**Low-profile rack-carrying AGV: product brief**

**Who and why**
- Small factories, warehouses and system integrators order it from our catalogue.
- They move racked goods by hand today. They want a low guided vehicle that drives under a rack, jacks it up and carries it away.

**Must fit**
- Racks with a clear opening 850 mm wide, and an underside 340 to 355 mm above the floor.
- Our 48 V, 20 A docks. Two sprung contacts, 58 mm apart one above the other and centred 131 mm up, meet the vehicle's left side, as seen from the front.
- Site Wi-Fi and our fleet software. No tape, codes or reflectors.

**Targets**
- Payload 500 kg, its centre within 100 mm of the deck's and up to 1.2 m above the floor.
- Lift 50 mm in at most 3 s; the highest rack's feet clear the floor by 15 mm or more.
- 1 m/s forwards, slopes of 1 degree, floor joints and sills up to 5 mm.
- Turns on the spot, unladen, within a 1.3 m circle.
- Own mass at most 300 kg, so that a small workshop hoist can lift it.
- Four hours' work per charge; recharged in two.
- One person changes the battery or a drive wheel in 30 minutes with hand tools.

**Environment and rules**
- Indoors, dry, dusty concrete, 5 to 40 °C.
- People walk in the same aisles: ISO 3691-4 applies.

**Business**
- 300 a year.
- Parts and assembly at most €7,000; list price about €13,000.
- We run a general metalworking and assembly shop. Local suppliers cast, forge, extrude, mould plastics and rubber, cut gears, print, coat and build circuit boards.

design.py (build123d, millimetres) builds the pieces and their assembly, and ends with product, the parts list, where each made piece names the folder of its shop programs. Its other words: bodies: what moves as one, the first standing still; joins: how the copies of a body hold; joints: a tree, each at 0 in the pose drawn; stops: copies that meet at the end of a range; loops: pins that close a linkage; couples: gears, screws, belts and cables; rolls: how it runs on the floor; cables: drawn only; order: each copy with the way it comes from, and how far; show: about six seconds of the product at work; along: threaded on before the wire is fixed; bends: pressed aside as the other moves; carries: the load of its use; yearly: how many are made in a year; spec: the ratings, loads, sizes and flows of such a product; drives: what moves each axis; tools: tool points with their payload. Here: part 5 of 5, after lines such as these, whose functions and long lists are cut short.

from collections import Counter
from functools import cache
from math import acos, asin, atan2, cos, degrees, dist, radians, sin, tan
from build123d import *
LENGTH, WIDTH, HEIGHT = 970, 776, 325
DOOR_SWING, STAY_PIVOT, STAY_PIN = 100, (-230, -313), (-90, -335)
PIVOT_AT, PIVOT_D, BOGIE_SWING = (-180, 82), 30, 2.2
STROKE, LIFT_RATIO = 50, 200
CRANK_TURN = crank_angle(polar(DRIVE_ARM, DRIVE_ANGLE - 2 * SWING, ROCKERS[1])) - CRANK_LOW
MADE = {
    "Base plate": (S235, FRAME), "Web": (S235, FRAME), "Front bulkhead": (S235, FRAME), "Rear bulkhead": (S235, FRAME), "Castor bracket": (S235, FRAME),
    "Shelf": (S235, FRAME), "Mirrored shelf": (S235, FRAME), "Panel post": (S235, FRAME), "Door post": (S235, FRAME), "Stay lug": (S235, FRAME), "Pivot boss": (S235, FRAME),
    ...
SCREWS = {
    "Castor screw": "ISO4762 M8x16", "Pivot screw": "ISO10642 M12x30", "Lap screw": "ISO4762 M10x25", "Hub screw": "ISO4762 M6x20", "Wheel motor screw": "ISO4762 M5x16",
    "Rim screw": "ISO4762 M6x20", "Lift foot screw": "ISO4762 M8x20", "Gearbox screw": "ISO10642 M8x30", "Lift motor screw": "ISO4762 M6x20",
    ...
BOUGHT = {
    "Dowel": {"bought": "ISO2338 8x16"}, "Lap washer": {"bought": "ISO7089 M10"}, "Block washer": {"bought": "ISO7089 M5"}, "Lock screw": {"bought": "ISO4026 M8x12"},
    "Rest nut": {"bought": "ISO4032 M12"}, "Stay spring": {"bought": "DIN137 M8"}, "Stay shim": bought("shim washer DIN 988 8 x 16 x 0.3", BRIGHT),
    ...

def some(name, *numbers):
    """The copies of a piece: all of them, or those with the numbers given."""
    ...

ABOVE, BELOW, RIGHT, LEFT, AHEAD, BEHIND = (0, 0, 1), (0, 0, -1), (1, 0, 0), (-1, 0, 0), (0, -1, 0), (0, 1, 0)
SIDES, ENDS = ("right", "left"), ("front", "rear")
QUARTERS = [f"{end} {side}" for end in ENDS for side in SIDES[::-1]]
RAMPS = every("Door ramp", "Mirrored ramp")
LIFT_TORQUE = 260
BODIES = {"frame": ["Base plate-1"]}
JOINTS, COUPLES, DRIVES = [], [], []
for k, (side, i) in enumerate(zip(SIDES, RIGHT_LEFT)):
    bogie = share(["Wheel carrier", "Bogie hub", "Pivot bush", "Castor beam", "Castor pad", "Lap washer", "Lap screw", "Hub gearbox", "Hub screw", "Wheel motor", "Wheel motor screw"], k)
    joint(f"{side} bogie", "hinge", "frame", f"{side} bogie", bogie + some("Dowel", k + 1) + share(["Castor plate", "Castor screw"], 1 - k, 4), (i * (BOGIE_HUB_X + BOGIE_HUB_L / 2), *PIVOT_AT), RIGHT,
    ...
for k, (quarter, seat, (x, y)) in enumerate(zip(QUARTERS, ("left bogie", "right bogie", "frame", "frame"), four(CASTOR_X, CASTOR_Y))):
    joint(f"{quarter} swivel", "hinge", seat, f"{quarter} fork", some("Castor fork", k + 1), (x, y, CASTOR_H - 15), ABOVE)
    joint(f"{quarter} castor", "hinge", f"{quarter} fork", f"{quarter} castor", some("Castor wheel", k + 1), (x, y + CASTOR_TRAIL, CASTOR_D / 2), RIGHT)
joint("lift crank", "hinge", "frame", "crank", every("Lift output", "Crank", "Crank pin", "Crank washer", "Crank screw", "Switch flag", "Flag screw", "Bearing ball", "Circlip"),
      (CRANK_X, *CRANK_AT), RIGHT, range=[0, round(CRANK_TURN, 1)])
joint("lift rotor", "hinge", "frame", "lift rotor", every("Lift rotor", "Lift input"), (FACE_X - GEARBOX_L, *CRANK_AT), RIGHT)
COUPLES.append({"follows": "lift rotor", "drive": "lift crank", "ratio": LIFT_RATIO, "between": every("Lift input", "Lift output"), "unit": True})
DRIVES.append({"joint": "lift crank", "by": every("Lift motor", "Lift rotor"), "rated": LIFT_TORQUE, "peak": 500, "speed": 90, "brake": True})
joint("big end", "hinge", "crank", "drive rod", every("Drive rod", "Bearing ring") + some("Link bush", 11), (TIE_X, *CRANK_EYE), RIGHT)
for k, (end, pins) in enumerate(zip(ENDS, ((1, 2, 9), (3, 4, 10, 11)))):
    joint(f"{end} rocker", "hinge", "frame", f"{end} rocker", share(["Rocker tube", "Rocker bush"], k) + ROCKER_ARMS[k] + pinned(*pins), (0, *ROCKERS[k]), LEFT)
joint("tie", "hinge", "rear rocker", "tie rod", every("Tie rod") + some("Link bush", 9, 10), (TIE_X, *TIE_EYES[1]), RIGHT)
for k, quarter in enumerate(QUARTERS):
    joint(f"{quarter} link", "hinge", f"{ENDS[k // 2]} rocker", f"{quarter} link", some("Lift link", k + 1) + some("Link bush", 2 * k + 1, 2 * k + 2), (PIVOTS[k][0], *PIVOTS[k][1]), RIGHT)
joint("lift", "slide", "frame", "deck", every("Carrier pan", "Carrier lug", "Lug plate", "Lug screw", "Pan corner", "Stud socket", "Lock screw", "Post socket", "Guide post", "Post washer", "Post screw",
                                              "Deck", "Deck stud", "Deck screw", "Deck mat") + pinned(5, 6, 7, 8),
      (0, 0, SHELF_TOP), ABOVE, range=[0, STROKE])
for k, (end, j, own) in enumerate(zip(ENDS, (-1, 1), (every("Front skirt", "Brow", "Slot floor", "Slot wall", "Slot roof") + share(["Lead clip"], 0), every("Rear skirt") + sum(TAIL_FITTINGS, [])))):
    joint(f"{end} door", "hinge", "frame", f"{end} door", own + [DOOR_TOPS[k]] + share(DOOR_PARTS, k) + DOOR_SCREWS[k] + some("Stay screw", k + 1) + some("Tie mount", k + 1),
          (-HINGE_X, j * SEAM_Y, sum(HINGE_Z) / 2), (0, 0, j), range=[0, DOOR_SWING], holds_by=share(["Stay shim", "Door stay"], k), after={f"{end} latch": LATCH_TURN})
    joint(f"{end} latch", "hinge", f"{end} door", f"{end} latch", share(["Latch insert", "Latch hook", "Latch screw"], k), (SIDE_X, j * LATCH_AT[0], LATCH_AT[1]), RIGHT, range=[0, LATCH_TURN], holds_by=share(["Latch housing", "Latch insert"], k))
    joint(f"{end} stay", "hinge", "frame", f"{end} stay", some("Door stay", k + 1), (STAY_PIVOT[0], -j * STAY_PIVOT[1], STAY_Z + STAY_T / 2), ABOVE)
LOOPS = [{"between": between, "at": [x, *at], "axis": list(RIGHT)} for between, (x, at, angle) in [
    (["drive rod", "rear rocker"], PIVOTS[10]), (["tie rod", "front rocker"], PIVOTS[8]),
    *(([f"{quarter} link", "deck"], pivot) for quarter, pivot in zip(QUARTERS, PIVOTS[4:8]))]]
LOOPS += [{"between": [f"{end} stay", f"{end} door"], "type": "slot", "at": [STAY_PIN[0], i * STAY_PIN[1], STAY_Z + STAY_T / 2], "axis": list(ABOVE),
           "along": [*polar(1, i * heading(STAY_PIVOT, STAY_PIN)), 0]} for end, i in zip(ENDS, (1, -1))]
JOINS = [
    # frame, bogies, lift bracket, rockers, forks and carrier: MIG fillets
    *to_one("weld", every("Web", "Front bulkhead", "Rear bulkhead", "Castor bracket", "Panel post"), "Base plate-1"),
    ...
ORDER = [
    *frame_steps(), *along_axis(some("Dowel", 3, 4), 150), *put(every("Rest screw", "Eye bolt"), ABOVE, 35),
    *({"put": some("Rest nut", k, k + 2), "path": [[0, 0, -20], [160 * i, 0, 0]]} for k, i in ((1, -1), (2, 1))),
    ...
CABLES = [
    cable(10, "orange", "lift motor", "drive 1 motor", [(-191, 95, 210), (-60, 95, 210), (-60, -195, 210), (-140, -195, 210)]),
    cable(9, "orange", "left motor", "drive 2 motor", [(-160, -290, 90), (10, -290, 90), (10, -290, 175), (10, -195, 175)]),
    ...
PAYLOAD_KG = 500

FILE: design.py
product = {
    "name": "Low-profile jacking AGV, 500 kg",
    "yearly": 300,
    "pieces": {**{name: {"folder": name.lower().replace(" ", "_"), "material": material, "finish": finish} for name, (material, finish) in MADE.items()},
               **{name: {"bought": size, **({"finish": "stainless steel"} if name in ("Hinge screw", "Side screw", "Cover screw") else {})} for name, size in SCREWS.items()}, **BOUGHT},
    "bodies": BODIES,
    "joins": JOINS,
    "joints": JOINTS,
    "loops": LOOPS,
    "couples": COUPLES,
    "drives": DRIVES,
    "stops": [*({"joint": f"{side} bogie", "at": way * BOGIE_SWING, "between": [beam, "Front bulkhead-1"]} for side, beam in zip(SIDES, some("Castor beam")) for way in (-1, 1)),
              *({"joint": f"{end} door", "at": DOOR_SWING, "between": [f"Door stay-{k}", f"Stay screw-{k}"]} for k, end in enumerate(ENDS, 1)),
              *({"joint": f"{end} door", "at": 0, "between": [backing, ramp]} for end, backing, ramp in zip(ENDS, some("Hinge backing", 2, 4), RAMPS)),
              {"joint": "lift", "at": 0, "between": ["Carrier pan-1", "Rest screw-1"]}],
    "bends": [list(pair) for pair in zip(some("Bogie buffer"), some("Castor pad"))],
    "rolls": {"along": list(AHEAD), "wheels": [*([f"{side} wheel", tyre] for side, tyre in zip(SIDES, some("Tyre"))), *([f"{quarter} castor", wheel] for quarter, wheel in zip(QUARTERS, some("Castor wheel")))]},
    "tools": [{"on": "Deck mat-1", "at": [0, 0, HEIGHT], "payload_kg": PAYLOAD_KG}],
    "carries": [{"on": ["Deck mat-1"], "newtons": round(PAYLOAD_KG * 9.81)}],
    "cables": CABLES,
    "order": ORDER,
    "show": [{"move": {"roll": 400}, "seconds": 1.5}, {"move": {"lift crank": round(CRANK_TURN, 1)}, "seconds": 1.7}, {"move": {"roll": 0}, "seconds": 2}, {"move": {"lift crank": 0}, "seconds": 1.7}],
    "spec": {"size": [WIDTH, LENGTH, HEIGHT], "volts": 48,
             "work": [{"drive": "lift crank", "by": "motor", "out": "lift", "travel": STROKE, "newtons": round(PAYLOAD_KG * 9.81), "rated": 1000 * LIFT_TORQUE}],
             "grams": 244000},
}
